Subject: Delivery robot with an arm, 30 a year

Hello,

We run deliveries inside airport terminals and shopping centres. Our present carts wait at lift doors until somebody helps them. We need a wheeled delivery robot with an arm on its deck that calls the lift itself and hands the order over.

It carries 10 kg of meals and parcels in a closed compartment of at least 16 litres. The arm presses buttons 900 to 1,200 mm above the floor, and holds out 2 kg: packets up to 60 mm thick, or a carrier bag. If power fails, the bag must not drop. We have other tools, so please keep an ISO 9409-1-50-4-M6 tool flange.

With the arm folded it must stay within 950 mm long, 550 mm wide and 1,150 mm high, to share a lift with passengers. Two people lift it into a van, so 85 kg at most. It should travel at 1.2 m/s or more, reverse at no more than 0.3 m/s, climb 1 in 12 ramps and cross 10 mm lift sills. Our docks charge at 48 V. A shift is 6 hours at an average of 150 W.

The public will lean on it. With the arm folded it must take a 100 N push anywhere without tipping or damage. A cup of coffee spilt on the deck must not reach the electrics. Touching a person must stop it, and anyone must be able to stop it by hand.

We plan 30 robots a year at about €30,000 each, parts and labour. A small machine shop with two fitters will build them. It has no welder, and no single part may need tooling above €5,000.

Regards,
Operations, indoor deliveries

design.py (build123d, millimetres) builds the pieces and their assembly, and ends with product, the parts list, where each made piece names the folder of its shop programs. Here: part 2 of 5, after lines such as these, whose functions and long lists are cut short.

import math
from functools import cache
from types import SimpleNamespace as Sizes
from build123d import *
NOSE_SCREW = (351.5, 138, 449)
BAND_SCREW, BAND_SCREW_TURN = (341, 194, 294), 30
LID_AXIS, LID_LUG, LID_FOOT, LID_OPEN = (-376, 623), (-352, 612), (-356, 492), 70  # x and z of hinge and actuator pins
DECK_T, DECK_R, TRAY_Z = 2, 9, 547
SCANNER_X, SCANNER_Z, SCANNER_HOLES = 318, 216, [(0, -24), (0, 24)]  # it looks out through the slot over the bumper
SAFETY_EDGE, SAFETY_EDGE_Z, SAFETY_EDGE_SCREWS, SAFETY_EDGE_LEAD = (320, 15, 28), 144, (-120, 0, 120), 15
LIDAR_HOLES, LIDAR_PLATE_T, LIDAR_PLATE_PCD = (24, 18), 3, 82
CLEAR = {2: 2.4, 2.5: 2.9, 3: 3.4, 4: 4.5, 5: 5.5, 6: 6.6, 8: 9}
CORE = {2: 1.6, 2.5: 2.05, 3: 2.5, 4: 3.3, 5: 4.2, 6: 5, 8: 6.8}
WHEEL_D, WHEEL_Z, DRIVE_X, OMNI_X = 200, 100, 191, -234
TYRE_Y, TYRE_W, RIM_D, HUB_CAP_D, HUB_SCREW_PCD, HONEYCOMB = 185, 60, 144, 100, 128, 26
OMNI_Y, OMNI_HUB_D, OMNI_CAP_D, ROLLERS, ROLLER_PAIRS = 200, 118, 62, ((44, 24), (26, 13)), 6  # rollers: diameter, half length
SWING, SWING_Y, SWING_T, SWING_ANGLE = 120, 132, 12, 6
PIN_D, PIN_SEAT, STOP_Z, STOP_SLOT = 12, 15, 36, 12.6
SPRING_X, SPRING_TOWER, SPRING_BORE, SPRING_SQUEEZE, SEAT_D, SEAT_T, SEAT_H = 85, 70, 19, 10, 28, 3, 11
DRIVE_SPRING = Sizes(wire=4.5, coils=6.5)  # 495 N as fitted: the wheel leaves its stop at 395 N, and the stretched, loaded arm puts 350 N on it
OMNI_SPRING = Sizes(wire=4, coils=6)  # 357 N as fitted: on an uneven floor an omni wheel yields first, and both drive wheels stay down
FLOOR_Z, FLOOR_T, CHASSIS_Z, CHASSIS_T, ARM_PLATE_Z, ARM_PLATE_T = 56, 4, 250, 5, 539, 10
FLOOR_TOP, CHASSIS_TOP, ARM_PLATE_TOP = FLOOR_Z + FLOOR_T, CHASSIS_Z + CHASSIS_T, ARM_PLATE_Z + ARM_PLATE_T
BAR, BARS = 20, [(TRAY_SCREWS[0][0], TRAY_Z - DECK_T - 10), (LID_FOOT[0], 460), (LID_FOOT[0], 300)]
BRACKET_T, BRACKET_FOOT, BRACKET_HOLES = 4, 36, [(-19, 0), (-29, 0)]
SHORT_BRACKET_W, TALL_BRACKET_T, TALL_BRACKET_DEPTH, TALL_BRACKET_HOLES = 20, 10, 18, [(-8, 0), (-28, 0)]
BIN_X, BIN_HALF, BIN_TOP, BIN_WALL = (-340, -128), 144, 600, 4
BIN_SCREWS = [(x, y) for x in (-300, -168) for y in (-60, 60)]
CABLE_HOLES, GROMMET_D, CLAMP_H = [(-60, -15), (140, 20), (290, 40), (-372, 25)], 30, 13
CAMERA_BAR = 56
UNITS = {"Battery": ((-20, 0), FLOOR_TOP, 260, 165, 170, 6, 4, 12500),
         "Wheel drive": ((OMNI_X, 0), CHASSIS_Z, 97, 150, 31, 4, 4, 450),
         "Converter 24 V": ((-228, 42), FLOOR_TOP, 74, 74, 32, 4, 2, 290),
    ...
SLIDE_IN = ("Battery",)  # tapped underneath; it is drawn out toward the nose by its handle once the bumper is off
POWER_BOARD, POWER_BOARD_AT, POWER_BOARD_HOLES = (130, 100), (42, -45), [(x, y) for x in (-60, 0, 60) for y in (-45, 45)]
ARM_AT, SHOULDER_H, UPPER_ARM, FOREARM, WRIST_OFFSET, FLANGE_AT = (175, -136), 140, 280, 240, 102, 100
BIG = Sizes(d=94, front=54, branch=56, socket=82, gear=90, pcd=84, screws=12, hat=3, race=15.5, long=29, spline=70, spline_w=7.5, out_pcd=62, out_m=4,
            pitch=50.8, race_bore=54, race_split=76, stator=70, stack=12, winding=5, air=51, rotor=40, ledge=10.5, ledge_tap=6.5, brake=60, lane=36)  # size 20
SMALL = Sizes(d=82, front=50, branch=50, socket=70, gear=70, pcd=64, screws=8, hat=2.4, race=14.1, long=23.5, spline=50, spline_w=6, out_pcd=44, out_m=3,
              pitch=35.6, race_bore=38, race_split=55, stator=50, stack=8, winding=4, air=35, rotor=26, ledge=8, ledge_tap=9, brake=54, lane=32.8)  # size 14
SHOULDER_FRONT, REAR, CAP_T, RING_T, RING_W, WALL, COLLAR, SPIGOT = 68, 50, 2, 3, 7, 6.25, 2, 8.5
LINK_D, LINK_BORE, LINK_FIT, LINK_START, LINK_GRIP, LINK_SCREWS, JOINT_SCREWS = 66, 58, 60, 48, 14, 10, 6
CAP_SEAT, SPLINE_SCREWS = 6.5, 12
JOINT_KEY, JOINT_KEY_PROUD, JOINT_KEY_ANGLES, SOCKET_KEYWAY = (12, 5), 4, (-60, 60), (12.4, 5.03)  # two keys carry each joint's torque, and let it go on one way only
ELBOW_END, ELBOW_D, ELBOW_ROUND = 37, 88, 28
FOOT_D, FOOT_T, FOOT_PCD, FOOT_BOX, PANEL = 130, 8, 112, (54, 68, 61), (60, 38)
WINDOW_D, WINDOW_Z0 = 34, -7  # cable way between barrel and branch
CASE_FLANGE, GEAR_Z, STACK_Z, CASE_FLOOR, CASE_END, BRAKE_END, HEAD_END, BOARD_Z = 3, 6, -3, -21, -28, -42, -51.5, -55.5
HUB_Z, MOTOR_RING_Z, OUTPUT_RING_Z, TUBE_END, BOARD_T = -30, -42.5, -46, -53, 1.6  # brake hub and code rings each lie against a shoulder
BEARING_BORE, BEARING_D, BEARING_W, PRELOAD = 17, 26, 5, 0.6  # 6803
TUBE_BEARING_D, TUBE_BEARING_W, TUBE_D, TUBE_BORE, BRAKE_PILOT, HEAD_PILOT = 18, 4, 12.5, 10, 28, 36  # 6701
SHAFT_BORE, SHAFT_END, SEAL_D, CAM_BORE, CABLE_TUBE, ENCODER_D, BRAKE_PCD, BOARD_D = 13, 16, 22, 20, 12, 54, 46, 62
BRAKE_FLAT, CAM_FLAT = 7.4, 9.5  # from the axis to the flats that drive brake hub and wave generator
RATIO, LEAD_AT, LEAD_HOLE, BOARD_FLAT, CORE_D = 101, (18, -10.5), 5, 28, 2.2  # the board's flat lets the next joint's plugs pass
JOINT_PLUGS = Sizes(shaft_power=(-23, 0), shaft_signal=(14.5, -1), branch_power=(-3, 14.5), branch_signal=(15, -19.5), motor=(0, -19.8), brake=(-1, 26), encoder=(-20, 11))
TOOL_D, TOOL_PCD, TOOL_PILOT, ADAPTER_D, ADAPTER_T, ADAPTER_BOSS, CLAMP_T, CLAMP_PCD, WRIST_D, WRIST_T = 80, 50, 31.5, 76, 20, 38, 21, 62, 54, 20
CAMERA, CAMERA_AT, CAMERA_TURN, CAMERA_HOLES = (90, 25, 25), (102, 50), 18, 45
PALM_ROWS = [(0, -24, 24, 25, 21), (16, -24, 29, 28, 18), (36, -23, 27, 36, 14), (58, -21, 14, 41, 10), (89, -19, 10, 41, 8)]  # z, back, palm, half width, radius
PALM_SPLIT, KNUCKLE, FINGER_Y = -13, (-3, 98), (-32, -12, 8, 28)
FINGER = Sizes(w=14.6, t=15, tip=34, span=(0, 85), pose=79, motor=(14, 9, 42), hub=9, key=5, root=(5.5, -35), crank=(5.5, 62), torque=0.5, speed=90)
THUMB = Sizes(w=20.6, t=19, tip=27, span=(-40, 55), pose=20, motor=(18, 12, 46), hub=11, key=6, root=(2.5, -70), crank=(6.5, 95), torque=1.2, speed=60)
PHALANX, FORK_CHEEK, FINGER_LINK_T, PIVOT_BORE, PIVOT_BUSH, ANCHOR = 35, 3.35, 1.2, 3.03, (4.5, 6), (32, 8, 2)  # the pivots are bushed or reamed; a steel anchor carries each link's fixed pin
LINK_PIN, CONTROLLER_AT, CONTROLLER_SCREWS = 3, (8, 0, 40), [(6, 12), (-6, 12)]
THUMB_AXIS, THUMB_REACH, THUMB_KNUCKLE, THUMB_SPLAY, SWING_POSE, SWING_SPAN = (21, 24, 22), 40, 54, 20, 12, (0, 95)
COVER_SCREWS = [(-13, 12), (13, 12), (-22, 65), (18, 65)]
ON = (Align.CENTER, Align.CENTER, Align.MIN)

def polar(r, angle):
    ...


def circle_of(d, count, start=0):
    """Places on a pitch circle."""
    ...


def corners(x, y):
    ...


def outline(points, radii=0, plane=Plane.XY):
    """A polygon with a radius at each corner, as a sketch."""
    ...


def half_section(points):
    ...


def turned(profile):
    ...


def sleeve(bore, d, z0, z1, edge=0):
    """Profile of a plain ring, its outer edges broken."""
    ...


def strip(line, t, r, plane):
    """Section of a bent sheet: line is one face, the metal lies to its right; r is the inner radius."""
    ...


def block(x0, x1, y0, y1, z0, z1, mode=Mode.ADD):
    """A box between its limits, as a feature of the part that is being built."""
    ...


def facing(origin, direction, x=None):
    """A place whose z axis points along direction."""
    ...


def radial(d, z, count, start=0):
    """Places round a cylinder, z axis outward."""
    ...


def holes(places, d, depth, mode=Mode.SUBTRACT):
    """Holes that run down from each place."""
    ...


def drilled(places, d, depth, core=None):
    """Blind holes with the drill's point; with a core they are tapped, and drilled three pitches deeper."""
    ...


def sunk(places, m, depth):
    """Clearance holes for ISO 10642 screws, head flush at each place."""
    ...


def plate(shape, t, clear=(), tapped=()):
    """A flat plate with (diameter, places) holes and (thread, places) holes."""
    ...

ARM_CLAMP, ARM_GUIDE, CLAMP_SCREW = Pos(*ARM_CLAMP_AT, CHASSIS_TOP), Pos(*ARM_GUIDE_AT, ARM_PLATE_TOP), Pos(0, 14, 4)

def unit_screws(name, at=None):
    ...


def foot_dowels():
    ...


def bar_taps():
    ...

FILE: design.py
def make_swing_arm():
    """Flat, with the pivot at the origin and the axle along x."""
    play = math.degrees((STOP_SLOT - PIN_D - 0.1) / 2 / STOP_Z)  # the slot is wider than the stop pin, so its ends are drawn in
    swing = [polar(STOP_Z, 90 - angle) for angle in (SWING_ANGLE - play, SWING_ANGLE / 2, play)]
    with BuildSketch() as shape:
        add(outline([(-19, -18), (SWING + 19, -18), (SWING + 19, 18), (SPRING_X + 13, 30), (SPRING_X + 13, SPRING_TOWER), (SPRING_X - 13, SPRING_TOWER),
                     (SPRING_X - 22, 20), (26, 20), (19, STOP_Z + 18), (-19, STOP_Z + 18)], [16, 16, 12, 12, 2, 2, 10, 8, 10, 10]))
        SlotArc(Edge.make_three_point_arc(*swing), STOP_SLOT, mode=Mode.SUBTRACT)
        Circle(7, mode=Mode.SUBTRACT)
        with BuildSketch(mode=Mode.SUBTRACT), Locations((SWING, 0)):  # takes the flats of a 16 mm axle
            Circle(8.15)
            Rectangle(20, 14.3, mode=Mode.INTERSECT)
    with BuildPart() as arm:
        extrude(shape.sketch, amount=SWING_T / 2, both=True)
        drilled([facing((SPRING_X, SPRING_TOWER, 0), (0, 1, 0))], 5, 11, CORE[5])
    return arm.part


def swing_pin_profile():
    neck = SWING_T + 2.4
    return [(8.5, -PIN_SEAT), (PIN_D - 0.03, -PIN_SEAT, 0.5), (PIN_D - 0.03, neck), (20, neck), (20, neck + 3, 0.5), (8.5, neck + 3)]


def make_swing_pin():
    return turned(swing_pin_profile())


def spring_seat_profile():
    return [(CLEAR[5], 0), (SEAT_D, 0, 0.4), (SEAT_D, SEAT_T), (SPRING_BORE - 1, SEAT_T), (SPRING_BORE - 1, SEAT_H, 1), (CLEAR[5], SEAT_H)]


def make_spring_seat():
    return turned(spring_seat_profile())


SPRING_FITTED = CHASSIS_Z - WHEEL_Z - SPRING_TOWER - 2 * SEAT_T
SPRING_FREE = SPRING_FITTED + SPRING_SQUEEZE  # the chassis plate's screws are five turns in before they draw the springs down


def make_wheel_spring(size=DRIVE_SPRING):
    return turned(sleeve(SPRING_BORE, SPRING_BORE + 2 * size.wire, 0, SPRING_FITTED))


def make_omni_spring():
    return make_wheel_spring(OMNI_SPRING)


def axle_root():
    """Both kinds of axle end alike: flats in the swing arm, M12 behind it. z = 0 is the arm's outer face."""
    with BuildPart() as root:
        holes([(0, 0, 0)], 16, SWING_T - 0.5, Mode.ADD)
        block(-10, 10, -7, 7, -SWING_T, 0, Mode.INTERSECT)
        holes([(0, 0, 0)], 12, SWING_T + 20, Mode.ADD)
    return root.part


def bracket_line(height):
    return [(-BRACKET_FOOT, BRACKET_T), (-BRACKET_T, BRACKET_T), (-BRACKET_T, height + 10)]


def panel_bracket(height, width):
    with BuildPart() as bracket:
        extrude(strip(bracket_line(height), BRACKET_T, BRACKET_T, Plane.XZ), amount=width / 2, both=True)
        holes([(x, y, BRACKET_T) for x, y in BRACKET_HOLES], CLEAR[5], BRACKET_T)
        holes([facing((0, 0, height), (1, 0, 0))], 4, BRACKET_T)
    return bracket.part


def make_short_bracket():
    return panel_bracket(BAND_SCREW[2] - CHASSIS_TOP, SHORT_BRACKET_W)


def make_tall_bracket():
    """Stands edgewise to a push on the panel."""
    height, depth = NOSE_SCREW[2] - CHASSIS_TOP, TALL_BRACKET_DEPTH
    with BuildPart() as bracket:
        extrude(outline([(0, 0), (0, height + 10), (-depth, height + 10), (-depth, 28), (-BRACKET_FOOT, 18), (-BRACKET_FOOT, 0)], [1, 3, 3, 10, 5, 1]), amount=TALL_BRACKET_T / 2, both=True)
        drilled([facing((x, 0, 0), (0, -1, 0)) for x, _ in TALL_BRACKET_HOLES], 5, 11, CORE[5])
        drilled([facing((0, height, 0), (1, 0, 0))], 4, 12, CORE[4])
    return bracket.part


def bin_body(inset=0, top=BIN_TOP):
    with BuildPart() as body:
        block(BIN_X[0] + inset, BIN_X[1] - inset, inset - BIN_HALF, BIN_HALF - inset, CHASSIS_TOP + 8 + inset, top)
        fillet(body.edges().filter_by(lambda e: e.center().Z < top - 1), 20 - inset)
    return body.part


def make_cargo_bin():
    with BuildPart() as box:
        add(bin_body())
        add(bin_body(BIN_WALL, BIN_TOP + 1), mode=Mode.SUBTRACT)
        holes([(x, y, CHASSIS_TOP + 20) for x, y in BIN_SCREWS], 6.5, 20)
    return box.part


def make_actuator_foot():
    """Origin on the actuator's lower pin."""
    low = BARS[1][1] + BAR / 2 - LID_FOOT[1]
    with BuildPart() as foot:
        extrude(outline([(-9, low), (9, low), (7, 7), (-7, 7)], [0, 0, 6, 6], Plane.XZ), amount=9, both=True)
        block(-9, 9, -20, 20, low, low + 6)
        block(-10, 10, -5, 5, low + 10, 10, Mode.SUBTRACT)
        holes([facing((0, 10, 0), (0, 1, 0))], 4, 20)
        holes([(0, y, low + 6) for y in bar_taps()[2:]], CLEAR[4], 6)
    return foot.part


def make_camera_bar():
    with BuildSketch() as shape:
        RectangleRounded(2 * CAMERA_BAR + 14, 16, 4)
    return plate(shape.sketch, 2, [(CLEAR[3], [(side * x, 0) for side in (1, -1) for x in (CAMERA_BAR, CAMERA_HOLES / 2)])])


def make_power_board():
    with BuildSketch() as shape:
        RectangleRounded(*POWER_BOARD, 3)
    return plate(shape.sketch, 1.6, [(3.2, POWER_BOARD_HOLES)])


# ---------------------------------------------------------------- arm: z is the joint's axis toward its output, x the branch

def seat_depth(size):
    """From the housing's mouth down to the cartridge's seat."""
    return GEAR_Z + size.long + 1.5


def cap_bore(size):
    return size.d - 11


def cap_screws(size):
    return circle_of(size.d - 5.8, 3, 60)


def along_branch(x, z=0):
    return facing((x, 0, z), (1, 0, 0), (0, 0, 1))


def socket_screws(size):
    """Radial screws of a socket whose mouth is at z = 0, looking along +z."""
    return radial(size.d, -SPIGOT / 2 - 0.25, JOINT_SCREWS, 30)


def link_screws(z):
    return radial(LINK_D, z, LINK_SCREWS, 18)


def housing_outside(size, front, for_link, stock=0):
    with BuildPart() as body:
        with Locations((0, 0, -REAR - stock)):
            Cylinder(size.d / 2, front + REAR + 2 * stock, align=ON, rotation=(0, 0, 180))
        add(link_stub(stock) if for_link else along_branch(0) * Cylinder(size.d / 2, size.branch + stock, align=ON, mode=Mode.PRIVATE))
    return body.part


def link_stub(stock=0):
    """The branch that a link tube slides on to."""
    end, fit = LINK_START + LINK_GRIP + stock, LINK_FIT - 0.04 + 2 * stock
    return along_branch(0) * turned([(0, 0), (LINK_D + 2, 0), (LINK_D + 2, LINK_START + stock), (fit, LINK_START + stock), (fit, end, 0.5), (0, end)])


def housing_cores(size, front, for_link, stock=0):
    """The hollows as cast: toward the output, toward the cap, and in the branch."""
    seat, bore = front - seat_depth(size), size.d - 2 * WALL
    ahead = turned([(0, seat - size.ledge), (size.stator + 7.5, seat - size.ledge), (size.stator + 7.5, seat + stock), (size.gear - 2 * stock, seat + stock), (size.gear - 2 * stock, 120), (0, 120)])
    behind = turned([(0, -120), (bore, -120), (bore, seat - size.ledge), (0, seat - size.ledge)])
    behind = behind.fillet(1, behind.edges().filter_by(GeomType.CIRCLE).sort_by(Axis.Z)[-1:])
    with BuildPart() as side:
        holes([along_branch(120)], LINK_FIT - 12 if for_link else size.socket - 2, 120, Mode.ADD)
        Cylinder(size.d / 2 - 0.5, 200, mode=Mode.SUBTRACT)
        holes([along_branch(60, WINDOW_Z0)], WINDOW_D - 2 * for_link, 45, Mode.ADD)
        add([ahead, behind], mode=Mode.SUBTRACT)
    return ahead, behind, side.part


def key_places(size):
    """Middles of a joint's keys, x outward."""
    return [Rot(0, 0, angle) * Pos(size.socket / 2 + JOINT_KEY_PROUD - JOINT_KEY[0] / 2, 0) for angle in JOINT_KEY_ANGLES]


def cut_keyways(size, face, slot, depth):
    with BuildSketch(Plane(face), mode=Mode.PRIVATE) as keyways, Locations(*key_places(size)):
        SlotOverall(*slot)
    extrude(keyways.sketch, amount=depth, dir=-Plane(face).z_dir, mode=Mode.SUBTRACT)


def cut_socket(size, mouth):
    """The seat for an output flange, with its keyways and screw holes."""
    with Locations(mouth):
        add(turned([(0, -SPIGOT - 0.3), (size.socket, -SPIGOT - 0.3), (size.socket, -0.5), (size.socket + 3, 1), (0, 1)]), mode=Mode.SUBTRACT)
    cut_keyways(size, mouth, SOCKET_KEYWAY, SPIGOT + 0.3)
    sunk([mouth * at for at in socket_screws(size)], 3, (size.d - size.socket) / 2 + 0.5)


def tap_link_stub():
    holes([along_branch(0) * at * Pos(0, 0, -2) for at in link_screws(LINK_START + LINK_GRIP / 2)], 3, 8)


def joint_housing(size, front, for_link):
    seat = front - seat_depth(size)
    with BuildPart() as housing:
        add(housing_outside(size, front, for_link))
        for core in housing_cores(size, front, for_link):
            add(core, mode=Mode.SUBTRACT)
        revolve(half_section([(0, front - 0.5), (size.gear, front - 0.5), (size.gear + 3, front + 1), (0, front + 1)]), Axis.Z, mode=Mode.SUBTRACT)
        revolve(half_section([(0, -REAR - 1), (cap_bore(size) + 3, -REAR - 1), (cap_bore(size), -REAR + 0.5), (cap_bore(size), CAP_SEAT - REAR), (0, CAP_SEAT - REAR)]), Axis.Z, mode=Mode.SUBTRACT)
        drilled([(x, y, seat) for x, y in gear_screws(size)], 3, size.ledge_tap, CORE[3])
        drilled([facing((x, y, -REAR), (0, 0, -1)) for x, y in cap_screws(size)], 2, 6.5, CORE[2])
        tap_link_stub() if for_link else cut_socket(size, along_branch(size.branch))
    return housing.part


def make_shoulder_housing():
    return joint_housing(BIG, SHOULDER_FRONT, False)


def make_upper_arm_housing():
    return joint_housing(BIG, BIG.front, True)


def make_forearm_housing():
    return joint_housing(SMALL, SMALL.front, True)


def make_wrist_housing():
    return joint_housing(SMALL, SMALL.front, False)


def elbow_outside(stock=0):
    with BuildPart() as body:
        revolve(outline([(0, -ELBOW_END), (ELBOW_D / 2, -ELBOW_END), (BIG.d / 2, 42), (BIG.d / 2, BIG.branch + stock), (0, BIG.branch + stock)], [0, ELBOW_ROUND, 0, 0, 0], Plane.YZ), Axis.Z)
        add(link_stub(stock))
    return body.part


def elbow_cores():
    with BuildPart() as main:
        revolve(outline([(0, 5 - ELBOW_END), (ELBOW_D / 2 - 5, 5 - ELBOW_END), (BIG.socket / 2 - 1, 42), (BIG.socket / 2 - 1, 120), (0, 120)], [0, ELBOW_ROUND - 5, 0, 0, 0], Plane.YZ), Axis.Z)
    with BuildPart() as side:
        holes([along_branch(120)], LINK_FIT - 12, 120, Mode.ADD)
        add(main.part, mode=Mode.SUBTRACT)
    return main.part, side.part


def make_elbow():
    with BuildPart() as elbow:
        add(elbow_outside())
        for core in elbow_cores():
            add(core, mode=Mode.SUBTRACT)
        cut_socket(BIG, Pos(0, 0, BIG.branch))
        tap_link_stub()
    return elbow.part


FOOT_H = SHOULDER_H - SHOULDER_FRONT - COLLAR
PANEL_Z = FOOT_BOX[2] - PANEL[1] / 2 - 3
PANEL_SCREWS = corners(PANEL[0] / 2 - 4, PANEL[1] / 2 - 4)


def on_panel(u, v, out=0):
    return facing((FOOT_BOX[0] + out, u, PANEL_Z + v), (1, 0, 0), (0, 1, 0))


def foot_outside(stock=0):
    reach, width, height = FOOT_BOX
    with BuildPart() as body:
        revolve(half_section([(0, -stock), (FOOT_D, -stock), (FOOT_D, FOOT_T), (BIG.d, FOOT_T), (BIG.d, FOOT_H + stock), (0, FOOT_H + stock)]), Axis.Z)
        extrude(outline([(-width / 2, 16), (width / 2, 16), (width / 2, height), (-width / 2, height)], 6, Plane.YZ), amount=reach + stock, dir=(1, 0, 0))
    return body.part


def foot_cores():
    main = turned([(0, -40), (BIG.socket - 2, -40), (BIG.socket - 2, 120), (0, 120)])
    w, z = PANEL[0] / 2 - 8, PANEL_Z
    with BuildPart() as side:
        extrude(outline([(-w, z - 15), (w, z - 15), (w, z + 15), (-w, z + 15)], 4, Plane.YZ), amount=120, dir=(1, 0, 0))
        add(main, mode=Mode.SUBTRACT)
    return main, side.part


def make_arm_foot():
    with BuildPart() as foot:
        add(foot_outside())
        for core in foot_cores():
            add(core, mode=Mode.SUBTRACT)
        cut_socket(BIG, Pos(0, 0, FOOT_H))
        holes([(x, y, FOOT_T) for x, y in circle_of(FOOT_PCD, 4, 45)], CLEAR[6], FOOT_T)
        holes([at * Pos(0, 0, FOOT_T) for at in foot_dowels()], 8.1, FOOT_T)
        drilled([on_panel(u, v) for u, v in PANEL_SCREWS], 3, 7, CORE[3])
    return foot.part


PANEL_BUTTON, PANEL_SOCKET, PANEL_PORT, PORT = (-12, 6), (12, 6), (0, -8), (6, 12)  # a plug in the socket passes over the side panel


def make_foot_panel():
    with BuildSketch() as shape:
        RectangleRounded(*PANEL, 4)
        with Locations(PANEL_PORT):
            RectangleRounded(*PORT, 1, mode=Mode.SUBTRACT)
    return plate(shape.sketch, 2, [(CLEAR[3], PANEL_SCREWS), (12.2, [PANEL_BUTTON, PANEL_SOCKET])])


def link_profile(length):
    half, grip = length / 2 - LINK_START, LINK_GRIP + 0.5
    return [(LINK_FIT, -half, 0.5), (LINK_D, -half), (LINK_D, half), (LINK_FIT, half, 0.5), (LINK_FIT, half - grip), (LINK_BORE, half - grip), (LINK_BORE, grip - half), (LINK_FIT, grip - half)]


def link_tube_screws(length):
    return [at for side in (1, -1) for at in link_screws(side * (length / 2 - LINK_START - LINK_GRIP / 2))]


def link_tube(length):
    with BuildPart() as tube:
        revolve(half_section(link_profile(length)), Axis.Z)
        sunk(link_tube_screws(length), 3, 4)
    return tube.part


def make_upper_arm_tube():
    return link_tube(UPPER_ARM)


def make_forearm_tube():
    return link_tube(FOREARM)


def cap_profile(size):
    """z = 0 lies on the housing's end; an O-ring of 1.5 seals in the groove."""
    plug, top = cap_bore(size) - 0.1, CAP_T + RING_T
    return [(0, top), (size.d - 2 * RING_W - 0.2, top, 0.5), (size.d - 2 * RING_W - 0.2, CAP_T), (size.d, CAP_T), (size.d, 0), (plug, 0), (plug, -1.5), (plug - 2.3, -1.5),
            (plug - 2.3, -3.6), (plug, -3.6), (plug, -5, 0.4), (plug - 6, -5), (plug - 6, 2.5), (0, 2.5)]


def cap_holes(size):
    return [(x, -y) for x, y in cap_screws(size)]


def joint_cap(size):
    with BuildPart() as cap:
        revolve(half_section(cap_profile(size)), Axis.Z)
        holes([(x, y, CAP_T) for x, y in cap_holes(size)], CLEAR[2], CAP_T)
    return cap.part


def ring_profile(size):
    return [(size.d - 2 * RING_W, 0), (size.d, 0), (size.d, RING_T, 0.3), (size.d - 2 * RING_W, RING_T, 0.3)]


def cap_ring(size):
    with BuildPart() as ring:
        revolve(half_section(ring_profile(size)), Axis.Z)
        sunk([(x, y, RING_T) for x, y in cap_holes(size)], 2, RING_T)
    return ring.part


# Cartridge pieces: z = 0 is the seat in the housing

def gear_screws(size):
    return circle_of(size.pcd, size.screws, 180 / size.screws)


def case_profile(size):
    floor, pocket, shoulder = CASE_FLOOR, CASE_FLOOR - BEARING_W - PRELOAD, STACK_Z - size.stack
    return [(21, CASE_END - 1.5), (BRAKE_PILOT - 0.03, CASE_END - 1.5, 0.3), (BRAKE_PILOT - 0.03, CASE_END),
            (size.stator + 6, CASE_END, 0.5), (size.stator + 6, 0), (size.gear - 0.04, 0, 0.3), (size.gear - 0.04, CASE_FLANGE), (size.stator + 0.05, CASE_FLANGE, 0.5),
            (size.stator + 0.05, shoulder), (size.stator - 2.4, shoulder), (size.stator - 2.4, floor), (BEARING_D + 0.02, floor, 0.4), (BEARING_D + 0.02, pocket), (21, pocket)]


def motor_case(size):
    with BuildPart() as case:
        revolve(half_section(case_profile(size)), Axis.Z)
        holes([(x, y, CASE_FLANGE) for x, y in gear_screws(size)], CLEAR[3], CASE_FLANGE)
        holes([(x, y, CASE_FLOOR) for x, y in circle_of(BRAKE_PCD - 3, 3, 60)], 3, CASE_FLOOR - CASE_END)
        holes([(*LEAD_AT, CASE_FLOOR)], LEAD_HOLE, CASE_FLOOR - CASE_END)
    return case.part


def seal_plate_profile(size):
    return [(SEAL_D + 2, 1), (34, 1, 0.3), (34, CASE_FLANGE), (size.gear - 0.04, CASE_FLANGE, 0.3), (size.gear - 0.04, GEAR_Z), (28, GEAR_Z, 0.4), (28, 2), (SEAL_D + 2, 2)]


def seal_plate(size):
    with BuildPart() as disc:
        revolve(half_section(seal_plate_profile(size)), Axis.Z)
        holes([(x, y, GEAR_Z) for x, y in gear_screws(size)], CLEAR[3], GEAR_Z - CASE_FLANGE)
    return disc.part


def shaft_profile(size):
    top, magnet = GEAR_Z + size.long + 1, STACK_Z - size.stack - 2
    seat, end, cam, rotor = BEARING_BORE + 0.01, SHAFT_END - 0.04, CAM_BORE - 0.04, size.rotor - 0.04
    return [(SHAFT_BORE, MOTOR_RING_Z - 3), (end, MOTOR_RING_Z - 3, 0.4), (end, HUB_Z), (seat, HUB_Z, 0.2), (seat, CASE_FLOOR), (19.5, CASE_FLOOR), (19.5, magnet - 2),
            (size.rotor + 3, magnet - 2), (size.rotor + 3, magnet), (rotor, magnet), (rotor, STACK_Z + 2, 0.5), (SEAL_D, STACK_Z + 2), (SEAL_D, top - 12, 0.5), (cam, top - 12), (cam, top, 0.3),
            (seat, top), (seat, top + BEARING_W, 0.4), (SHAFT_BORE, top + BEARING_W)]


def shaft_flats(size):
    """Height above the axis, start and end of each flat."""
    top = GEAR_Z + size.long + 1
    return [(BRAKE_FLAT, BRAKE_END - 5, HUB_Z + 0.5), (CAM_FLAT, top - 11.5, top + 0.5)]


def rotor_shaft(size):
    with BuildPart() as shaft:
        revolve(half_section(shaft_profile(size)), Axis.Z)
        for x, z0, z1 in shaft_flats(size):
            block(x, SEAL_D / 2, -8, 8, z0, z1, Mode.SUBTRACT)
    return shaft.part


def flange_profile(size):
    face, mouth = GEAR_Z + size.long, seat_depth(size)
    end, journal, pocket = mouth + COLLAR + SPIGOT, size.gear - 10, face + 1 + BEARING_W
    return [(size.spline + 0.03, face - 3, 0.3), (journal, face - 3, 0.6), (journal, mouth + 0.5), (size.d - 2, mouth + 0.5), (size.d - 2, mouth + COLLAR), (size.socket - 0.04, mouth + COLLAR),
            (size.socket - 0.04, end, 0.5), (CABLE_TUBE + 0.04, end), (CABLE_TUBE + 0.04, pocket + 1), (22, pocket + 1), (22, pocket), (BEARING_D + 0.01, pocket), (BEARING_D + 0.01, face, 0.4), (size.spline + 0.03, face)]


def spline_screws(size):
    """Their friction holds 178 N m in the big joints and 70 N m in the small ones, more than the brakes."""
    return circle_of(size.out_pcd, SPLINE_SCREWS, 180 / SPLINE_SCREWS)


def flange_screw_z(size):
    return GEAR_Z + size.long + 10.5 - size.spline_w


def flange_taps(size):
    return radial(size.socket, seat_depth(size) + COLLAR + SPIGOT / 2 + 0.25, JOINT_SCREWS, 30)


def output_flange(size):
    end, places = seat_depth(size) + COLLAR + SPIGOT, spline_screws(size)
    with BuildPart() as flange:
        revolve(half_section(flange_profile(size)), Axis.Z)
        holes([(x, y, end) for x, y in places], CLEAR[size.out_m], end - GEAR_Z - size.long)
        holes([(x, y, end) for x, y in places], 2 * size.out_m, end - flange_screw_z(size))
        drilled(flange_taps(size), 3, 7.5, CORE[3])
        cut_keyways(size, Pos(0, 0, end), JOINT_KEY, JOINT_KEY[1])
    return flange.part


def cable_tube_profile(size):
    """One end stands in the flange up to its shoulder; the other carries the code ring and runs in the encoder head's bearing."""
    end, shoulder, journal = seat_depth(size) + COLLAR + SPIGOT, GEAR_Z + size.long + BEARING_W + 2, CABLE_TUBE - 0.01
    return [(TUBE_BORE, TUBE_END), (journal, TUBE_END, 0.3), (journal, OUTPUT_RING_Z), (TUBE_D, OUTPUT_RING_Z), (TUBE_D, shoulder), (CABLE_TUBE, shoulder), (CABLE_TUBE, end, 0.3), (TUBE_BORE, end)]


def cable_tube(size):
    return turned(cable_tube_profile(size))


def make_driver_board():
    """Its flat parts and the encoder's socket face the encoder head; terminals, plugs and capacitors face the cap."""
    with BuildSketch() as shape:
        Circle(BOARD_D / 2)
        with Locations((BOARD_FLAT, 0)):
            Rectangle(10, BOARD_D, align=(Align.MIN, Align.CENTER), mode=Mode.SUBTRACT)
    return plate(shape.sketch, BOARD_T, [(12, [(0, 0)]), (LEAD_HOLE, [LEAD_AT]), (3.2, circle_of(BRAKE_PCD, 3))])


def make_big_cap(): return joint_cap(BIG)
def make_small_cap(): return joint_cap(SMALL)
def make_big_cap_ring(): return cap_ring(BIG)
def make_small_cap_ring(): return cap_ring(SMALL)
def make_big_motor_case(): return motor_case(BIG)
def make_small_motor_case(): return motor_case(SMALL)
def make_big_seal_plate(): return seal_plate(BIG)
def make_small_seal_plate(): return seal_plate(SMALL)
def make_big_rotor_shaft(): return rotor_shaft(BIG)
def make_small_rotor_shaft(): return rotor_shaft(SMALL)
def make_big_output_flange(): return output_flange(BIG)
def make_small_output_flange(): return output_flange(SMALL)
def make_big_cable_tube(): return cable_tube(BIG)
def make_small_cable_tube(): return cable_tube(SMALL)


# ---------------------------------------------------------------- tool flange, camera and hand

TOOL_L = FLANGE_AT - SMALL.front - COLLAR
TOOL_MOUTH = facing((0, 0, -TOOL_L), (0, 0, -1), (1, 0, 0))


def tool_flange_profile():
    """z = 0 is the face: ISO 9409-1-50-4-M6."""
    grip = SPIGOT + 0.3 - TOOL_L
    return [(SMALL.socket, -TOOL_L, 0.5), (SMALL.d, -TOOL_L), (SMALL.d, -26), (TOOL_D - 4, -23), (TOOL_D - 4, -6), (63, -6), (63, 0, 0.5), (TOOL_PILOT, 0, 0.5), (TOOL_PILOT, -6), (16, -6),
            (16, -12), (SMALL.socket - 2, -12), (SMALL.socket - 2, grip), (SMALL.socket, grip)]


def make_tool_flange():
    with BuildPart() as flange:
        revolve(half_section(tool_flange_profile()), Axis.Z)
        holes(circle_of(TOOL_PCD, 4, 45), 6, 12)
        holes([(TOOL_PCD / 2, 0)], 6, 12)
        cut_keyways(SMALL, TOOL_MOUTH, SOCKET_KEYWAY, SPIGOT + 0.3)
        sunk([TOOL_MOUTH * at for at in socket_screws(SMALL)], 3, 6.5)
    return flange.part


def adapter_profile():
    top = ADAPTER_T + CLAMP_T + 12
    return [(16, -4), (TOOL_PILOT - 0.03, -4, 0.5), (TOOL_PILOT - 0.03, 0), (ADAPTER_D, 0, 1), (ADAPTER_D, ADAPTER_T, 0.5), (ADAPTER_BOSS - 0.04, ADAPTER_T), (ADAPTER_BOSS - 0.04, top, 0.5), (24, top), (24, 8), (16, 8)]


def wrist_screws(d):
    return radial(d, ADAPTER_T + CLAMP_T + 6, 6, 30)


def make_hand_adapter():
    with BuildPart() as adapter:
        revolve(half_section(adapter_profile()), Axis.Z)
        holes([(x, y, ADAPTER_T) for x, y in circle_of(TOOL_PCD, 4, 45)], CLEAR[6], ADAPTER_T)
        holes([(x, y, ADAPTER_T) for x, y in circle_of(TOOL_PCD, 4, 45)], 11, ADAPTER_T - 10)
        drilled([facing((TOOL_PCD / 2, 0, 0), (0, 0, -1))], 6.1, 7)
        drilled([(x, y, ADAPTER_T) for x, y in circle_of(CLAMP_PCD, 2, 90 + CAMERA_TURN)], 4, 10, CORE[4])
        holes(wrist_screws(ADAPTER_BOSS), 3, 8)
        holes([hand_cable_hole()], 6, ADAPTER_D / 2)
    return adapter.part


def hand_cable_hole():
    return facing((-ADAPTER_D / 2, 0, ADAPTER_T - 7), (-1, 0, 0))


def make_camera_bracket():
    """A ring round the adapter, and an arm that carries the camera by its back."""
    (x, z), top = CAMERA_AT, ADAPTER_T + CLAMP_T
    with BuildPart() as arm:
        extrude(outline([(30, ADAPTER_T + 10), (46, ADAPTER_T + 10), (x - 16, z - 7), (x + 13, z - 7), (x + 13, z), (x - 18, z), (46, top - 2), (30, top - 2)], [0, 10, 30, 3, 0, 10, 10, 0], Plane.XZ), amount=50, both=True)
        half = [(30, 18), (52, 18), (x - 13, CAMERA[0] / 2), (x + 14, CAMERA[0] / 2)]
        extrude(outline(half + [(u, -v) for u, v in half[::-1]], [0, 30, 12, 12, 12, 12, 30, 0]), amount=80, dir=(0, 0, 1), mode=Mode.INTERSECT)
    with BuildPart() as bracket:
        revolve(half_section(sleeve(ADAPTER_BOSS + 0.5, TOOL_D, ADAPTER_T, top, 1)), Axis.Z)
        add(arm.part)
        holes([(u, v, top) for u, v in circle_of(CLAMP_PCD, 2, 90)], CLEAR[4], CLAMP_T)
        holes([(u, v, top) for u, v in circle_of(CLAMP_PCD, 2, 90)], 8, CLAMP_T - 8)
        holes([(x, side * CAMERA_HOLES / 2, z) for side in (1, -1)], CLEAR[3], 8)
        holes([(x, side * CAMERA_HOLES / 2, z - 5) for side in (1, -1)], 6.5, 12)
    return bracket.part


def wrist_profile():
    low = ADAPTER_T + CLAMP_T + 0.5
    top = low - 0.5 + WRIST_T
    return [(ADAPTER_BOSS, low, 0.5), (WRIST_D, low, 0.5), (WRIST_D, top, 1.5), (14, top), (14, top - 8), (ADAPTER_BOSS, top - 8)]


PALM_Z = ADAPTER_T + CLAMP_T + WRIST_T
PALM_SCREWS = [(12, 0), (-3, 13), (-3, -13)]


def make_hand_wrist():
    with BuildPart() as wrist:
        revolve(half_section(wrist_profile()), Axis.Z)
        sunk(wrist_screws(WRIST_D), 3, 9)
        sunk([facing((x, y, PALM_Z - 8), (0, 0, -1)) for x, y in PALM_SCREWS], 3, 8)
    return wrist.part


def palm_body(inset=0):
    def level(z, back, palm, half, r):
        with BuildSketch(Plane.XY.offset(z)) as section, Locations(((back + palm) / 2, 0)):
            RectangleRounded(palm - back - 2 * inset, 2 * half - 2 * inset, r - inset)
        return section.sketch
    with BuildPart() as body:
        loft([level(*row) for row in PALM_ROWS])
    return body.part


def knuckles():
    """Places of the finger motors in the palm: the output is along y, the finger points along z."""
    return [Pos(KNUCKLE[0], y, KNUCKLE[1]) for y in FINGER_Y]


THUMB_MOTOR = facing(THUMB_AXIS, (0, 1, 0), (1, 0, 0))
THUMB_JOINT = facing((0, THUMB_AXIS[2] - THUMB_KNUCKLE, THUMB_REACH), (0, -1, 0), (0, 0, -1)) * Rot(0, -THUMB_SPLAY, 0)  # on the thumb's base


def pin_at(radius, angle):
    """x and z of a pin, its angle counted from the digit's length toward the palm."""
    return polar(radius, 90 - angle)


def link_length(size):
    x, z = pin_at(*size.crank)
    return math.dist(pin_at(*size.root), (x, PHALANX + z))


def fingertip_angle(size, curl):
    """The second joint's angle, as the link sets it."""
    root, (crank, angle) = Vector(*pin_at(*size.root)).rotate(Axis.Z, curl) - Vector(0, PHALANX), size.crank
    opening = math.acos((crank ** 2 + root.length ** 2 - link_length(size) ** 2) / (2 * crank * root.length))
    return math.degrees(math.atan2(root.X, root.Y) % math.tau - opening) - angle


def beside(size, pin, out=0):
    """A place on a link's pin, in the link's inner face; x points toward the wrist."""
    x, z = pin_at(*pin)
    return facing((x, size.w / 2 + 0.3 + out, z), (0, 1, 0), (0, 0, -1))


def anchor_place(size):
    return beside(size, size.root, FINGER_LINK_T + 0.3)


def motor_screw(size):
    return facing((-size.motor[0] / 2 - 3, 0, -size.motor[0] - 1), (-1, 0, 0))


def motor_pocket(size, place):
    w, t, length = size.motor
    with Locations(place * Pos(0.2, 0, -length)):
        Box(w + 0.4, t + 0.4, length - 5, align=ON, mode=Mode.SUBTRACT)
    holes([place * motor_screw(size)], CLEAR[2], 3)
    holes([place * motor_screw(size) * Pos(0, 0, 3)], 4.6, 3)


def anchor_pocket(size, place):
    length, w, t = ANCHOR
    with Locations(place * anchor_place(size) * Pos(length / 2, 0, t / 2)):
        Box(length, w + 0.2, t + 0.2, mode=Mode.SUBTRACT)


def make_palm():
    with BuildPart() as room:
        add(palm_body(2.5))
        block(-30, 8, -50, 50, 8, 60, Mode.INTERSECT)
        holes([facing((10, y, z), (1, 0, 0)) for y, z in COVER_SCREWS], 7, 40)
    with BuildPart() as palm:
        add(palm_body())
        extrude(outline([(0, -22), (31, -22), (31, 16), (0, 16)], [0, 4, 0, 0], Plane.XY.offset(THUMB_AXIS[2] - 8)), amount=16, dir=(0, 0, 1))  # ball of the thumb
        block(-40, PALM_SPLIT, -50, 50, -1, 100, Mode.SUBTRACT)
        block(THUMB_AXIS[0] - 10.5, 40, THUMB_AXIS[1] - 9, 50, 5, 100, Mode.SUBTRACT)  # room for the thumb
        add(room.part, mode=Mode.SUBTRACT)
        for place in knuckles():
            motor_pocket(FINGER, place)
            anchor_pocket(FINGER, place)
        motor_pocket(FINGER, THUMB_MOTOR)
        block(5, 16, -18, -12, THUMB_AXIS[2] - 3, THUMB_AXIS[2] + 3, Mode.SUBTRACT)  # way for the thumb motor's leads
        holes([facing((12, 28, 42), (1, 0, 0))], 5, 8)
        holes([(0, 0, 10)], 12, 10)
        holes([facing((x, y, 0), (0, 0, -1)) for x, y in PALM_SCREWS], 4, 9)
        holes([facing((PALM_SPLIT, y, z), (-1, 0, 0)) for y, z in COVER_SCREWS], 1.7, 9)
        holes([Pos(CONTROLLER_AT) * facing((0, y, z), (-1, 0, 0)) for y, z in CONTROLLER_SCREWS], 1.7, 6.3)
    return palm.part


def make_hand_cover():
    with BuildPart() as room:
        add(palm_body(2))
        block(-30, 0, -50, 50, 3, 86, Mode.INTERSECT)
        holes([facing((10, y, z), (1, 0, 0)) for y, z in COVER_SCREWS], 7, 40)
    with BuildPart() as cover:
        add(palm_body())
        block(PALM_SPLIT, 40, -50, 50, -1, 100, Mode.SUBTRACT)
        add(room.part, mode=Mode.SUBTRACT)
        holes([facing((PALM_SPLIT, y, z), (1, 0, 0)) for y, z in COVER_SCREWS], 2.6, 20)
        holes([facing((PALM_SPLIT - 3, y, z), (1, 0, 0)) for y, z in COVER_SCREWS], 4.8, 20)
    return cover.part


def cut_fork(size, slot):
    block(-12, 12, -slot / 2, slot / 2, -12, size.t / 2 + 1, Mode.SUBTRACT)


def pin_hole(x, z, d):
    holes([facing((x, 12, z), (0, 1, 0))], d, 24)


def key_hole(size, play):
    Box(size.key + play, 24, size.key + play, mode=Mode.SUBTRACT)


PAD, PAD_SUNK, PAD_BACK, PHALANX_PAD = (12, 10, 1.5), 0.7, 9, 18


def pad_place(size, z):
    return facing((size.t / 2 - PAD_SUNK, 0, z), (1, 0, 0), (0, 0, 1))


def pad_recess(size, z):
    with Locations(pad_place(size, z)):
        Box(PAD[0] + 0.4, PAD[1] + 0.4, PAD[2], align=ON, mode=Mode.SUBTRACT)

def make_phalanx(size=FINGER):
    crank, angle = size.crank
    low, high = (angle + fingertip_angle(size, curl) for curl in size.span)
    with BuildSketch(Plane.XZ.shift_origin((0, 0, PHALANX))) as relief:  # for the link's stud, which runs through both cheeks of the tip
        for r in (crank, crank + 2):
            SlotArc(Edge.make_three_point_arc(*(pin_at(r, a) for a in (low - 4, (low + high) / 2, high + 4))), LINK_PIN + 0.8)
    with BuildPart() as piece:
        with BuildSketch(Plane.XZ), Locations((0, PHALANX / 2)):
            SlotCenterToCenter(PHALANX, size.t, rotation=90)
        extrude(amount=size.w / 2, both=True)
        chamfer(piece.edges().filter_by(lambda e: abs(e.center().Y) > size.w / 2 - 0.1), 1)
        cut_fork(size, size.motor[1] + 0.7)
        for side in (1, -1):
            block(-12, 12, side * (size.w / 2 - FORK_CHEEK - 0.35), side * 12, PHALANX - size.t / 2 - 2, 60, Mode.SUBTRACT)
        extrude(relief.sketch, amount=size.w / 2, both=True, mode=Mode.SUBTRACT)
        pad_recess(size, PHALANX_PAD)
        key_hole(size, 0.25)
        pin_hole(0, PHALANX, PIVOT_BUSH[0])
    return piece.part


def make_fingertip(size=FINGER):
    r, length = size.t / 2, size.tip
    with BuildPart() as piece:
        extrude(outline([(-r, -r), (r, -r), (r, length), (5 - r, length), (-r, length - 19)], [r - 0.1, r - 0.1, 3.5, 5, 20], Plane.XZ), amount=size.w / 2, both=True)
        chamfer(piece.edges().filter_by(lambda e: abs(e.center().Y) > size.w / 2 - 0.1), 1)
        cut_fork(size, size.w - 2 * FORK_CHEEK)
        pad_recess(size, length - PAD_BACK)
        pin_hole(0, 0, LINK_PIN)
        pin_hole(*pin_at(*size.crank), LINK_PIN)
    return piece.part


def make_finger_pad():
    with BuildSketch() as shape:
        RectangleRounded(PAD[0], PAD[1], 2)
    return plate(shape.sketch, PAD[2])


def make_finger_link(size=FINGER):
    length = link_length(size)
    with BuildSketch() as shape, Locations((length / 2, 0)):
        SlotCenterToCenter(length, 6.4)
    return plate(shape.sketch, FINGER_LINK_T, [(PIVOT_BORE, [(0, 0), (length, 0)])])


def make_thumb_phalanx(): return make_phalanx(THUMB)
def make_thumb_tip(): return make_fingertip(THUMB)
def make_thumb_link(): return make_finger_link(THUMB)


def make_link_anchor():
    length, w, t = ANCHOR
    return plate(outline([(-w / 2, -w / 2), (length, -w / 2), (length, w / 2), (-w / 2, w / 2)], [3.5, 1, 1, 3.5]), t, [(LINK_PIN, [(0, 0)])])


def make_thumb_base():
    """Drawn about the swing motor's output, as a phalanx is; the thumb's own motor stands across it, splayed outward."""
    w, t, length = THUMB.motor
    near, far = -t / 2 - 3, anchor_place(THUMB).position.Y + ANCHOR[2] + 2
    with BuildPart() as housing:
        with BuildSketch(Plane.XY.offset(-length - 3)), Locations((0, (near + far) / 2)):
            RectangleRounded(w + 6, far - near, 5)
        extrude(amount=length + 1 - THUMB.t / 2)
        fillet(housing.edges().group_by(Axis.Z)[0], 4)
    with BuildPart() as base:
        with BuildSketch(Plane.XZ), Locations((0, 10)):
            SlotCenterToCenter(20, FINGER.t, rotation=90)
        extrude(amount=FINGER.w / 2, both=True)
        add(THUMB_JOINT * housing.part)
        cut_fork(FINGER, FINGER.motor[1] + 0.7)
        key_hole(FINGER, 0.25)
        motor_pocket(THUMB, THUMB_JOINT)
        anchor_pocket(THUMB, THUMB_JOINT)
        holes([THUMB_JOINT * facing((w / 2 + 3, 0, -25), (1, 0, 0))], 4.5, 4)  # way for the leads
    return base.part


# ---------------------------------------------------------------- bought parts, drawn simply to their sizes

CAP_HEAD = {2: (3.8, 1.5), 3: (5.5, 2.5), 4: (7, 3), 5: (8.5, 4), 6: (10, 5), 8: (13, 6)}  # ISO 4762: head, key
BUTTON_HEAD = {3: (5.7, 1.65, 2), 4: (7.6, 2.2, 2.5), 5: (9.5, 2.75, 3)}  # ISO 7380: head, height, key


def make_screw(standard, m, length):
    tip = [(0, -length), (m, -length, 0.1 * m)]
    if standard == "ISO4762":
        (d, key), top = CAP_HEAD[m], m
        head = [(m, 0), (d, 0), (d, top, 0.1 * m)]
    elif standard == "ISO7380":
        d, top, key = BUTTON_HEAD[m]
        head = [(m, 0), (d, 0), (d, 0.15 * top), (0.85 * d, 0.5 * top), (0.5 * d, top)]
    elif standard == "ISO10642":
        top, key = 0, 0.65 * m
        head = [(m, -0.62 * m), (2.24 * m, 0)]
    else:
        top, key = 1.8, 1.5
        head = [(m, 0), (4.2, 0), (4.2, top, 0.6)]
    with BuildPart() as screw:
        revolve(half_section([*tip, *head, (0, top)]), Axis.Z)
        with BuildSketch(Plane.XY.offset(top)):
            RegularPolygon(key / 2, 6, major_radius=False)
        extrude(amount=-0.4 * m, mode=Mode.SUBTRACT)
    return screw.part


def make_ring(bore, d, z0, z1):
    return turned(sleeve(bore, d, z0, z1))


def make_pin(d, length):
    return turned([(0, 0), (d, 0, 0.1 * d), (d, length, 0.1 * d), (0, length)])


def make_nut(bore, flats, height, collar=0):
    with BuildPart() as nut:
        with BuildSketch():
            RegularPolygon(flats / 2, 6, major_radius=False)
        extrude(amount=height)
        if collar:
            Cylinder(flats / 2 - 1, height + collar, align=ON)
        Hole(bore / 2)
    return nut.part


def make_standoff(m, flats, length, stud):
    with BuildPart() as standoff:
        with BuildSketch():
            RegularPolygon(flats / 2, 6, major_radius=False)
        extrude(amount=length)
        holes([(0, 0, 0)], m, stud, Mode.ADD)
        holes([(0, 0, length)], m, min(length - 1, 10))
    return standoff.part


def make_o_ring(size):
    with BuildPart() as ring:
        Torus((cap_bore(size) - 2.4) / 2 + 0.75, 0.75)
    return ring.part


def make_grommet(t):
    """Pushed in from above: the cone leads its bead through the hole."""
    d = GROMMET_D
    return turned([(d - 6, -3), (d - 2, -3), (d + 2, -0.5), (d + 2, 0), (d, 0), (d, t), (d + 6, t), (d + 6, t + 2.5, 0.8), (d - 6, t + 2.5, 0.8)])


def make_cable_clamp(slot=(10.5, 5.2)):
    with BuildPart() as clamp:
        block(-5, 5, -8, 8, 0, CLAMP_H + 5.5)
        block(-5, 5, 8, 20, 0, CLAMP_SCREW.position.Z)
        with BuildSketch(Plane.YZ), Locations((0, CLAMP_H)):
            SlotOverall(*slot)
        extrude(amount=5, both=True, mode=Mode.SUBTRACT)
        holes([CLAMP_SCREW], CLEAR[4], 4)
    return clamp.part


def make_strap(d, z0, z1, t, *held):
    """A band round a barrel and over what lies along it: diameter, radius and angle of each."""
    def loop(grow):
        with BuildSketch(Plane.XY.offset(z0)) as shape:
            Circle(d / 2 + grow)
            for size, reach, angle in held:
                spread, centre = math.degrees(math.acos((d - size) / 2 / reach)), Vector(*polar(reach, angle))
                left, right = (Vector(*polar(1, angle + side * spread)) for side in (1, -1))
                Polygon((0, 0), right * (d / 2 + grow), centre + right * (size / 2 + grow), centre + left * (size / 2 + grow), left * (d / 2 + grow), align=None)
                with Locations(centre):
                    Circle(size / 2 + grow)
        return shape.sketch
    with BuildPart() as band:
        extrude(loop(t), amount=z1 - z0)
        extrude(loop(0), amount=z1 - z0, mode=Mode.SUBTRACT)
    return band.part


def make_edge_trim():
    """The sheet's edge lies at z = 0, the sheet below it."""
    with BuildPart() as trim:
        extrude(outline([(-2.5, -6), (2.5, -6), (2.5, 2), (-2.5, 2)], [0.5, 0.5, 2, 2], Plane.XZ), amount=30, both=True)
        block(-DECK_T / 2, DECK_T / 2, -30, 30, -6, 0, Mode.SUBTRACT)
    return trim.part


def make_port_cap():
    with BuildPart() as cap:
        with BuildSketch():
            RectangleRounded(PORT[0] + 3, PORT[1] + 3, 1.5)
        extrude(amount=3)
        with BuildSketch():
            RectangleRounded(PORT[0] + 0.2, PORT[1] + 0.2, 1.1)
        extrude(amount=-4)
    return cap.part


def make_joint_key():
    with BuildPart() as key:
        with BuildSketch():
            SlotOverall(*JOINT_KEY)
        extrude(amount=-JOINT_KEY[1])
    return key.part


def make_lip_seal(bore, d):
    return turned([(bore, 0.5), (bore + 2, 0), (bore + 2.6, 3), (d - 2, 3), (d - 2, 0), (d, 0), (d, 4), (bore + 1, 4), (bore, 2)])


def make_stator(size):
    rim, inner, low = size.stator - 4, size.air + 2.6, STACK_Z - size.stack
    with BuildPart() as stator:
        revolve(half_section([(size.air, low), (inner, low), (inner, low - size.winding, 1), (rim, low - size.winding, 1), (rim, low), (size.stator, low), (size.stator, STACK_Z), (rim, STACK_Z),
                              (rim, STACK_Z + size.winding, 1), (inner, STACK_Z + size.winding, 1), (inner, STACK_Z), (size.air, STACK_Z)]), Axis.Z)
        with Locations((0, 0, STACK_Z - size.stack / 2)), PolarLocations(size.air / 2, 18):
            Box(2.2, 1.2, size.stack, mode=Mode.SUBTRACT)  # slot mouths
    return stator.part


def make_magnet_rotor(size):
    return make_ring(size.rotor, size.air - 1.2, STACK_Z - size.stack - 2, STACK_Z + 2)


def make_flexspline(size):
    face, hat, tube = GEAR_Z + size.long, GEAR_Z + size.hat, size.pitch
    with BuildPart() as cup:
        revolve(half_section([(size.race_split + 1, GEAR_Z), (size.gear - 0.02, GEAR_Z), (size.gear - 0.02, hat), (size.race_split + 1, hat), (size.race_split + 1, GEAR_Z + 1.2), (tube, GEAR_Z + 1.2, 1),
                              (tube, face - size.spline_w), (tube + 0.6, face - size.spline_w), (tube + 0.6, face - 0.5), (tube - 1.2, face - 0.5), (tube - 1.2, GEAR_Z + 0.6, 1.3), (size.race_split + 1, GEAR_Z + 0.6)]), Axis.Z)
        holes([(x, y, hat) for x, y in gear_screws(size)], CLEAR[3], size.hat)
    return cup.part


def make_circular_spline(size):
    face = GEAR_Z + size.long
    with BuildPart() as spline:
        revolve(half_section(sleeve(size.pitch + 0.8, size.spline, face - size.spline_w, face, 0.3)), Axis.Z)
        holes([(x, y, face) for x, y in spline_screws(size)], CLEAR[size.out_m], size.spline_w)
    return spline.part


def make_wave_generator(size):
    face, d = GEAR_Z + size.long, size.pitch - 1.4
    with BuildPart() as cam:
        revolve(half_section([(CAM_BORE, face - 11), (CAM_BORE + 5, face - 11), (CAM_BORE + 5, face - size.spline_w), (d, face - size.spline_w, 0.3), (d, face - 0.7, 0.3), (d - 3, face - 0.7), (d - 3, face - 2),
                              (d - 8, face - 2), (d - 8, face - 0.7), (CAM_BORE, face - 0.7)]), Axis.Z)
        block(CAM_FLAT + 0.04, CAM_BORE / 2 + 0.5, -4, 4, face - 10, face - 0.7)
    return cam.part


def make_outer_race(size):
    low, split = GEAR_Z + size.hat, size.race_split + 0.4
    mid = low + size.race / 2
    with BuildPart() as race:
        revolve(half_section([(split, low), (size.gear - 0.02, low), (size.gear - 0.02, low + size.race, 0.4), (split, low + size.race), (split, mid + 1.6), (split + 3.2, mid), (split, mid - 1.6)]), Axis.Z)
        holes([(x, y, low + size.race) for x, y in gear_screws(size)], CLEAR[3], size.race)
    return race.part


def make_inner_race(size):
    """With its crossed rollers."""
    low, top, split = GEAR_Z + size.hat + 1, GEAR_Z + size.long - size.spline_w, size.race_split
    mid = GEAR_Z + size.hat + size.race / 2
    with BuildPart() as race:
        revolve(half_section([(size.race_bore, low), (split, low), (split, mid - 1.7), (split + 3.4, mid), (split, mid + 1.7), (split, top), (size.race_bore, top)]), Axis.Z)
        holes([(x, y, top) for x, y in spline_screws(size)], size.out_m, 8)
    return race.part


def make_brake(size):
    with BuildPart() as brake:
        revolve(half_section([(23, BRAKE_END + 1.2), (HEAD_PILOT, BRAKE_END + 1.2), (HEAD_PILOT, BRAKE_END), (size.brake, BRAKE_END, 0.5), (size.brake, CASE_END, 0.5),
                              (BRAKE_PILOT, CASE_END), (BRAKE_PILOT, HUB_Z + 0.1), (36, HUB_Z + 0.1), (36, HUB_Z - 2.1), (23, HUB_Z - 2.1)]), Axis.Z)
        rear = lambda places: [facing((x, y, BRAKE_END), (0, 0, -1)) for x, y in places]
        holes(rear(circle_of(BRAKE_PCD - 3, 3, 60)), CLEAR[3], 14)
        holes(rear(circle_of(BRAKE_PCD - 3, 3, 60)), 6, 7)
        holes(rear(circle_of(BRAKE_PCD, 3)), 3, 8)
        holes(rear([LEAD_AT]), LEAD_HOLE, 14)
    return brake.part


def make_brake_disc():
    with BuildPart() as disc:
        revolve(half_section([(SHAFT_END, MOTOR_RING_Z), (22, MOTOR_RING_Z), (22, HUB_Z - 2), (35, HUB_Z - 2), (35, HUB_Z), (SHAFT_END, HUB_Z)]), Axis.Z)
        block(BRAKE_FLAT + 0.04, 9, -4, 4, MOTOR_RING_Z, HUB_Z)
    return disc.part


def make_encoder_head():
    """Piloted in the brake; its boss holds the cable tube's bearing, and its header enters the driver board's socket."""
    floor, seat, pilot, (x, y) = TUBE_END + TUBE_BEARING_W, TUBE_BEARING_D - 0.04, HEAD_PILOT - 0.03, JOINT_PLUGS.encoder
    with BuildPart() as head:
        revolve(half_section([(33, floor), (seat, floor, 0.3), (seat, TUBE_END), (16.5, TUBE_END), (16.5, TUBE_END - 0.5), (22, TUBE_END - 0.5), (22, HEAD_END),
                              (ENCODER_D, HEAD_END, 0.5), (ENCODER_D, BRAKE_END), (pilot, BRAKE_END), (pilot, BRAKE_END + 1, 0.3), (33, BRAKE_END + 1)]), Axis.Z)
        holes([(u, v, HEAD_END) for u, v in circle_of(BRAKE_PCD, 3)], 6.5, HEAD_END - BOARD_Z, Mode.ADD)
        holes([(u, v, BRAKE_END) for u, v in circle_of(BRAKE_PCD, 3)], CLEAR[3], 20)
        holes([(*LEAD_AT, BRAKE_END)], LEAD_HOLE, 20)
        block(x - 2, x + 2, y - 5.2, y + 5.2, HEAD_END, HEAD_END + 1, Mode.SUBTRACT)
        block(x - 1, x + 1, y - 4.5, y + 4.5, HEAD_END - 0.3, HEAD_END + 1)
    return head.part


TYRE_Z = TYRE_Y - SWING_Y - SWING_T  # the wheel's middle, out from the swing arm
COVER_Z = TYRE_Z + TYRE_W / 2 - 3


def make_hub_stator():
    with BuildPart() as stator:
        revolve(half_section([(0, 0), (22, 0), (22, 24), (40, 24), (40, 38), (96, 38), (96, 26), (112, 26), (112, 56), (96, 56), (96, 44), (40, 44), (40, 58), (17, 58), (17, COVER_Z + 8), (0, COVER_Z + 8)]), Axis.Z)
        add(axle_root())
    return stator.part


def make_hub_drum():
    low = TYRE_Z - TYRE_W / 2 + 1
    with BuildPart() as drum:
        revolve(half_section([(22.2, low), (RIM_D, low, 1), (RIM_D, COVER_Z), (114, COVER_Z), (114, low + 5), (44, low + 5), (44, 23.8), (22.2, 23.8)]), Axis.Z)
        holes([(x, y, COVER_Z) for x, y in circle_of(HUB_SCREW_PCD, 6, 35)], 4, 10)
    return drum.part


def make_hub_cover():
    z = COVER_Z
    with BuildPart() as cover:
        revolve(half_section([(0, z + 10), (17.2, z + 10), (17.2, 58.2), (40, 58.2), (40, z + 10), (HUB_CAP_D - 10, z + 10), (HUB_CAP_D, z), (RIM_D - 1, z), (RIM_D - 1, z + 3, 0.8),
                              (HUB_CAP_D + 6, z + 3), (HUB_CAP_D - 6, z + 14, 2), (0, z + 14)]), Axis.Z)
        holes([(x, y, z + 3) for x, y in circle_of(HUB_SCREW_PCD, 6, 35)], CLEAR[4], 3)
    return cover.part


def make_tyre():
    low, high = TYRE_Z - TYRE_W / 2, TYRE_Z + TYRE_W / 2
    grooves = [p for z in (TYRE_Z - 14, TYRE_Z, TYRE_Z + 14) for p in ((WHEEL_D, z - 1), (WHEEL_D - 4, z - 1), (WHEEL_D - 4, z + 1), (WHEEL_D, z + 1))]
    with BuildPart() as tyre:
        revolve(half_section([(RIM_D, low), (WHEEL_D, low, 3.5), *grooves, (WHEEL_D, high, 3.5), (RIM_D, high)]), Axis.Z)
        holes([(x, y, high) for x, y in circle_of(160, HONEYCOMB) + circle_of(179, HONEYCOMB, 180 / HONEYCOMB)], 8, TYRE_W)
        with Locations((0, 0, low + 6), (0, 0, high - 6)), PolarLocations(WHEEL_D / 2, HONEYCOMB):  # tread notches
            Box(4, 2.5, 19, rotation=(20, 0, 0), mode=Mode.SUBTRACT)
    return tyre.part


OMNI_Z = OMNI_Y - SWING_Y - SWING_T


def make_omni_axle():
    with BuildPart() as axle:
        revolve(half_section([(0, 0), (22, 0), (22, OMNI_Z - 16.2), (15, OMNI_Z - 16.2), (15, OMNI_Z + 18.2), (26, OMNI_Z + 18.2), (26, OMNI_Z + 20), (12, OMNI_Z + 20), (12, OMNI_Z + 29, 1), (0, OMNI_Z + 29)]), Axis.Z)
        with BuildSketch(Plane.XY.offset(OMNI_Z + 20)):
            RegularPolygon(9, 6, major_radius=False)
        extrude(amount=7)
        add(axle_root())
    return axle.part


def roller_places():
    """Large and small rollers in turn; z is the roller's axis."""
    angles = [k * 180 / ROLLER_PAIRS for k in range(2 * ROLLER_PAIRS)]
    return [(k % 2, facing((*polar((WHEEL_D - ROLLERS[k % 2][0]) / 2, a - 90), OMNI_Z), (*polar(1, a), 0), (0, 0, 1))) for k, a in enumerate(angles)]


def make_omni_hub():
    z, (big, half) = OMNI_Z, ROLLERS[0]
    with BuildPart() as hub:
        revolve(half_section([(15.2, z - 16), (OMNI_HUB_D, z - 16), (OMNI_HUB_D, z - 13), (104, z - 13), (104, z + 13), (OMNI_HUB_D, z + 13), (OMNI_HUB_D, z + 16), (15.2, z + 16)]), Axis.Z)
        with Locations((0, 0, z - 14.5), (0, 0, z + 14.5)), PolarLocations(59, ROLLER_PAIRS, 180 / ROLLER_PAIRS - 90):  # teeth of the side plates
            Box(12, 26, 3)
        with Locations((0, 0, z)), PolarLocations(66, ROLLER_PAIRS, -90), Locations((0, half + 1), (0, -half - 1)):  # roller brackets
            Box(46, 1.6, 10)
        with Locations(*(at for small, at in roller_places() if not small)):
            Cylinder(2.5, 2 * half + 2)
        with Locations(*(at for small, at in roller_places() if small)):
            Cylinder(2.5, 43)
            with Locations((0, 0, ROLLERS[1][1] + 0.7), (0, 0, -ROLLERS[1][1] - 0.7)):
                Cylinder(4, 1)
        holes([(x, y, z + 16) for x, y in circle_of(96, 12, 15)], 4, 2)
    return hub.part


def make_roller(d, half):
    """A barrel that follows the wheel's outline, with ribs."""
    girth = lambda z: d - WHEEL_D + 2 * math.sqrt((WHEEL_D / 2) ** 2 - z * z)
    cuts = [k * 7 + 3.5 for k in range(-int(half // 7), int(half // 7))]
    ribs = [p for z in cuts for p in ((girth(z - 1), z - 1), (girth(z) - 3, z), (girth(z + 1), z + 1))]
    return turned([(5.2, -half), (girth(half), -half), *ribs, (girth(half), half), (5.2, half)])


def unit_taps(name):
    return [facing((x, y, 0), (0, 0, -1)) for x, y in unit_screws(name, (0, 0))]


def make_unit(name):
    """A boxed unit with its terminals on top, on a mounting flange or tapped underneath."""
    _, _, length, width, height, m, _, _ = UNITS[name]
    with BuildPart() as unit:
        with BuildSketch():
            RectangleRounded(length, width, 4)
        extrude(amount=height - 6)
        block(length / 2 - 16, length / 2 - 4, -0.3 * width, 0.3 * width, height - 6, height)
        if min(length, width) > 60 and height < 100:  # cooling fins
            with Locations((-10, 0, height - 6)), GridLocations(1, 10, 1, int(width // 10) - 1):
                Box(length - 30, 2.5, 6, align=ON)
        if name in SLIDE_IN:
            holes(unit_taps(name), m, m + 4)
            block(length / 2, length / 2 + 32, -55, 55, height / 2 - 6, height / 2 + 6)  # handle
            block(length / 2, length / 2 + 24, -47, 47, 0, height, Mode.SUBTRACT)
        else:
            block(-length / 2 - 3 * m, length / 2 + 3 * m, -width / 2, width / 2, 0, 3)
            holes([(x, y, 3) for x, y in unit_screws(name, (0, 0))], CLEAR[m], 3)
    return unit.part


def make_lidar():
    with BuildPart() as lidar:
        with BuildSketch():
            RectangleRounded(65, 65, 8)
        extrude(amount=20)
        Cylinder(23.5, 36, align=ON)
        holes([facing((x, y, 0), (0, 0, -1)) for x, y in corners(*LIDAR_HOLES)], 3, 6)
    return lidar.part


def make_lidar_dome():
    with BuildPart() as dome:
        with Locations((0, 0, 37)):
            Sphere(22)
        block(-25, 25, -25, 25, 0, 36, Mode.SUBTRACT)
    return dome.part


def make_scanner():
    with BuildPart() as scanner:
        with BuildSketch():
            RectangleRounded(38, 38, 6)
        extrude(amount=12)
        Cylinder(17.5, 30, align=ON)
        with BuildSketch():
            SlotCenterToCenter(math.dist(*SCANNER_HOLES), 8, rotation=90)
        extrude(amount=3)
        holes([(x, y, 3) for x, y in SCANNER_HOLES], CLEAR[3], 3)
    return scanner.part


def edge_taps():
    return [facing((0, y, 0), (0, 0, -1)) for y in SAFETY_EDGE_SCREWS]
